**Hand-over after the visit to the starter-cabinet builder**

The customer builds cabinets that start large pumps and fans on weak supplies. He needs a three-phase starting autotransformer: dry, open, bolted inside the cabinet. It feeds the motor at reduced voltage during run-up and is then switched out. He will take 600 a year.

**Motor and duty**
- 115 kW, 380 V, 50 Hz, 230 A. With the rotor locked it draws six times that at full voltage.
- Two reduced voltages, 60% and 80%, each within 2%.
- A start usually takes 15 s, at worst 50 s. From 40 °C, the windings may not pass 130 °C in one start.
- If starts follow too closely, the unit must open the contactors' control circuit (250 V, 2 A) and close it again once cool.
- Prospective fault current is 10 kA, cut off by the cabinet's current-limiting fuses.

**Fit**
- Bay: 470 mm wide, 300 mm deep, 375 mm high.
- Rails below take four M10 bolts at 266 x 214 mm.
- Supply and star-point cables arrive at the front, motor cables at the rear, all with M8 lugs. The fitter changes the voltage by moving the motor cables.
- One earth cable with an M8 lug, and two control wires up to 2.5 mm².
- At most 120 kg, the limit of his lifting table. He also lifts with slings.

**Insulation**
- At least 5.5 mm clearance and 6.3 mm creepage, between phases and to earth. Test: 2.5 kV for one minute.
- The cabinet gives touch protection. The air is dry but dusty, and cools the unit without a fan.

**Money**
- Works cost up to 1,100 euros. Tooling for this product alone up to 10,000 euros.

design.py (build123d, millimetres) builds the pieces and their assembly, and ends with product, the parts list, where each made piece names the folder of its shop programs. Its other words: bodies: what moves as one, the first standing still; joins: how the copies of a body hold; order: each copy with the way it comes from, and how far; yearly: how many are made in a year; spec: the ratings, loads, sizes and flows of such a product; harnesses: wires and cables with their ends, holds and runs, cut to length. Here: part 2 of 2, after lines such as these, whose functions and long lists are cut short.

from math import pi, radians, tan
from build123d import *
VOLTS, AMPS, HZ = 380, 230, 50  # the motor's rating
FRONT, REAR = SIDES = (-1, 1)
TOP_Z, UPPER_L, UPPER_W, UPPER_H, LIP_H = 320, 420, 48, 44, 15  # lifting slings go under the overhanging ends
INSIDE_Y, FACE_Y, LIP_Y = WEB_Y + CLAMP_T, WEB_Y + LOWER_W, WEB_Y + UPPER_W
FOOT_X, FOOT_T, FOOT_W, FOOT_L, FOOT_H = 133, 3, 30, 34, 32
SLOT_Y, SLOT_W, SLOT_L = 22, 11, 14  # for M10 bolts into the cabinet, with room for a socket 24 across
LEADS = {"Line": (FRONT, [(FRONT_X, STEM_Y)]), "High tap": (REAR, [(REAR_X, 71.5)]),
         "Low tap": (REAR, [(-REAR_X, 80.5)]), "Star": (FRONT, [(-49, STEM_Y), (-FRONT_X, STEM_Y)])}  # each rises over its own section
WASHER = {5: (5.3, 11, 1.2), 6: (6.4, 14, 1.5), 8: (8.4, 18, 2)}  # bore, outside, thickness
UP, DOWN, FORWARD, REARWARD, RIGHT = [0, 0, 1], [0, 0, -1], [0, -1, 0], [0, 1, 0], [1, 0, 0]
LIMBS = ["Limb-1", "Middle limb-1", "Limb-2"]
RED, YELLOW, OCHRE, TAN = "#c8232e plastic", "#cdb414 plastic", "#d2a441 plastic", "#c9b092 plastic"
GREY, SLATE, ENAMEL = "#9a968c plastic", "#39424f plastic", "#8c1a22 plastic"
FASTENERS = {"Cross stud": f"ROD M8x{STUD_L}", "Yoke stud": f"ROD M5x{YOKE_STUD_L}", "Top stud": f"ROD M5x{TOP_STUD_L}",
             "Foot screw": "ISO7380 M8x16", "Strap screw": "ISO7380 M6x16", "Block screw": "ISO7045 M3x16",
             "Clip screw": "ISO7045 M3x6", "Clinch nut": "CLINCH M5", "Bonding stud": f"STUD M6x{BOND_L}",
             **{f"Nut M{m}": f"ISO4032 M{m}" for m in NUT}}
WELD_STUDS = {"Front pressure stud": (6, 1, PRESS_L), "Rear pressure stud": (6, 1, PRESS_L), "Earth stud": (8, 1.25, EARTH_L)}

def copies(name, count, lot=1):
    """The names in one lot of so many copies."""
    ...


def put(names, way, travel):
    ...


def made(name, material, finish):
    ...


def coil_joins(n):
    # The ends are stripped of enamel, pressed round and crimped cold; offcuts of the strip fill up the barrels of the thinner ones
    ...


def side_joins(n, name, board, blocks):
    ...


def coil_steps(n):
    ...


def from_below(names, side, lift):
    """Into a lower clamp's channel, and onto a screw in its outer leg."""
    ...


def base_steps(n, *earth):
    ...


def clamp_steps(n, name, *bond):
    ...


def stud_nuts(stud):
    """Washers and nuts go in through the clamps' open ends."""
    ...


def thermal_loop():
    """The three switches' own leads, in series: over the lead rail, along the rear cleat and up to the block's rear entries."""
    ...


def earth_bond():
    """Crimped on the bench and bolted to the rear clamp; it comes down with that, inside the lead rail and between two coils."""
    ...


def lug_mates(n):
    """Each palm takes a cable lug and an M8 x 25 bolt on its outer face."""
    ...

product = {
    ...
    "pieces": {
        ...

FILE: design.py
        **made("Front block", "pultruded GRP", GREY), **made("Sling saddle", "pultruded GRP", GREY),
        **made("Lead bar", "GPO-3 laminate", TAN), **made("Lead rail", "GPO-3 laminate", TAN),
        **made("Wedge", "G10 laminate", OCHRE), **made("Barrier", "G10 laminate", OCHRE),
        **made("End board", "G10 laminate", OCHRE), **made("Cleat", "GPO-3 laminate", TAN),
        **made("Front terminal", "copper ETP", "copper"), **made("Rear terminal", "copper ETP", "copper"),
        **made("Label", "polyester film", "white plastic"),
        **{f"{end} sleeve": {"bought": "silicone heat-shrink sleeving 18/10, 200 C", "material": "silicone", "finish": finish, "grams": 4}
           for end, finish in zip(LEADS, (RED, YELLOW, RED, YELLOW))},
        "Thermal switch": {"bought": "bimetal thermal switch 130 C, normally closed, sleeved, 250 V 5 A, with silicone leads 350 long",
                           "finish": "white plastic", "grams": 3},
        "Terminal block": {"bought": "two-pole screw terminal block 450 V 20 A", "material": "PA6 V0", "finish": "#ff7a3c plastic", "grams": 10},
        "Wire clip": {"bought": "P-clip 4 x 8 for M3, heat-stabilised", "material": "PA6 V0", "finish": "black plastic", "grams": 0.3},
        **{f"Bonding lug M{m}": {"bought": f"crimp lug 16 mm2 M{m}", "material": "copper", "finish": "tin", "grams": 10} for m in (6, 8)},
        "Insulating washer": {"bought": "insulating washer 5.3 x 11 x 2", "material": "G10 laminate", "finish": GREY},
        **{f"Washer M{m}": {"bought": f"conical spring washer DIN 6796 M{m}", "material": "spring steel", "finish": "zinc steel"}
           for m in WASHER},
        "Disc springs": {"bought": "disc springs DIN 2093 A 12.5, four in series", "material": "spring steel", "finish": "blackened steel"},
        **{name: {"bought": f"weld stud ISO 13918 M{m} x {length}", "material": "mild steel S235", "finish": "zinc steel",
                  "threads": [{"male": True, "d": m, "pitch": pitch, "from": [0, 0, 0], "to": [0, 0, -length]}]}
           for name, (m, pitch, length) in WELD_STUDS.items()},
        **{name: {"bought": size, "finish": "zinc steel"} for name, size in FASTENERS.items()},
    },
    "bodies": {"frame": []},
    "joins": [  # glue is the varnish, or the label's adhesive
        *coil_joins(1), *coil_joins(2), *coil_joins(3),
        *side_joins(1, "Front", "Lead bar-1", copies("Upper block", 3)),
        *side_joins(2, "Rear", "Lead rail-1", [copies("Margin block", 4, n)[-1] for n in (1, 2, 3)]),
        *[[f"{a}-{n}", f"{b}-{n}", "glue"] for a, b in (("Yoke tube", "Yoke stud"), ("Top tube", "Top stud")) for n in range(1, 7)],
        *[[f"Stud sleeve-{n}", f"Cross stud-{n + 2}", "glue"] for n in (1, 2)],
        ["Label-1", "Top yoke-1", "glue"], ["Earth stud-1", "Lower clamp-2", "weld"],
        *[[part, "Rear clamp-1", "press"] for part in copies("Clinch nut", 6) + ["Bonding stud-1"]],  # self-clinching
    ],
    "harnesses": [thermal_loop(), earth_bond()],
    # The whole unit is varnished and baked before terminal block and label go on; core and coil pieces list that coat
    # Palms, earth stud, pressure studs, M3 holes and the control wires' tails are masked for it, and all nuts are tightened again afterwards
    "order": [
        {"put": ["Lower yoke-1"]}, put(LIMBS, UP, 90), put(copies("Tie plate", 3), FORWARD, 20), put(copies("Tie plate", 3, 2), REARWARD, 20),
        put(["Lower liner-1"], FORWARD, 20), put(["Lower liner-2"], REARWARD, 20),
        base_steps(2, put(["Earth stud-1"], REARWARD, 35)),
        put(["@base 2"], REARWARD, 30), put(copies("Cross stud", 2), FORWARD, 30),
        base_steps(1), put(["@base 1"], FORWARD, 30), put(["Core strap-1"], DOWN, 40), put(["Strap screw-1"], FORWARD, 20),
        from_below(["Washer M6-1"], FRONT, 14), from_below(["Nut M6-7"], FRONT, 13),
        put(copies("Yoke tube", 6), FORWARD, 190), put(copies("Yoke stud", 6), FORWARD, 200), *stud_nuts(1), *stud_nuts(2),
        put(copies("Spacer", 6), FORWARD, 40), put(copies("Spacer", 6, 2), REARWARD, 40),
        *[put(copies(part, 6, n), [0, SIDES[n - 1], 0], 20) for n in (1, 2) for part in ("Insulating washer", "Washer M5", "Nut M5")],
        put(copies("Lower block", 6), UP, 20), put(copies("End board", 3), UP, 240),
        *[step for n in (1, 2, 3) for step in (coil_steps(n), put([f"@coil {n}"], UP, 260))],
        put(copies("Wedge", 6), UP, 240), put(["Top yoke-1"], UP, 100),
        put(copies("Upper liner", 2), UP, 100), put(copies("Upper block", 3), UP, 110),
        put(["Lead bar-1"], FORWARD, 70), put(["Lead rail-1"], REARWARD, 70), put(copies("Cleat", 2), UP, 80),
        put(copies("Barrier", 2), UP, 100), clamp_steps(1, "Front"), put(["@Front clamp"], UP, 90),
        clamp_steps(2, "Rear", put(copies("Clinch nut", 6), REARWARD, 50), put(["Bonding stud-1"], FORWARD, 20),
                    *[put([part], REARWARD, 15) for part in ("Bonding lug M6-1", "Washer M6-2", "Nut M6-8")]),
        put(["@Rear clamp"], UP, 70), *[put([part], REARWARD, 35) for part in ("Bonding lug M8-1", "Washer M8-13", "Nut M8-13")],
        put(copies("Top tube", 6), FORWARD, 190), put(copies("Top stud", 6), FORWARD, 200),
        *[put(copies(part, 6, 3), FORWARD, 70) for part in ("Insulating washer", "Washer M5", "Nut M5")],
        put(copies("Stud sleeve", 2), UP, 40), put(copies("Cross stud", 2, 2), FORWARD, 180), *stud_nuts(3), *stud_nuts(4),
        *[put(copies("Sling saddle", 4, n), [SIDES[n - 1], 0, 0], 40) for n in (1, 2)],
        put(["Terminal block-1"], UP, 20), put(["Block screw-1"], UP, 30),
        put(["Wire clip-1"], REARWARD, 15), put(["Clip screw-1"], REARWARD, 15), put(["Label-1"], UP, 20),
    ],
    # Starting duty, 50 s at most, then a pause to cool: the loss is that of a start on the 60% tap, and the copper stores it
    # The starter cabinet gives the current-limiting fuses, contactors and touch protection
    "spec": {"volts": VOLTS, "amps": AMPS, "hz": HZ, "ka": 10, "watts_lost": 12700, "cooling": "AN", "ip": 0,
             "size": [UPPER_L, 266, 336], "grams": 102000,
             "loads": [{"on": name, "newtons": 100, "way": way, "at": at}  # a hand that bends a cable onto a terminal
                       for name, _, at, way in lug_mates(2)],
             "mates": [*lug_mates(1), *lug_mates(2), *lug_mates(3), ["Earth stud-1", "stud M8"],
                       ["Foot-1", f"mounting slots {2 * FOOT_X} x {2 * (FACE_Y + SLOT_Y):.0f}"]]},
}
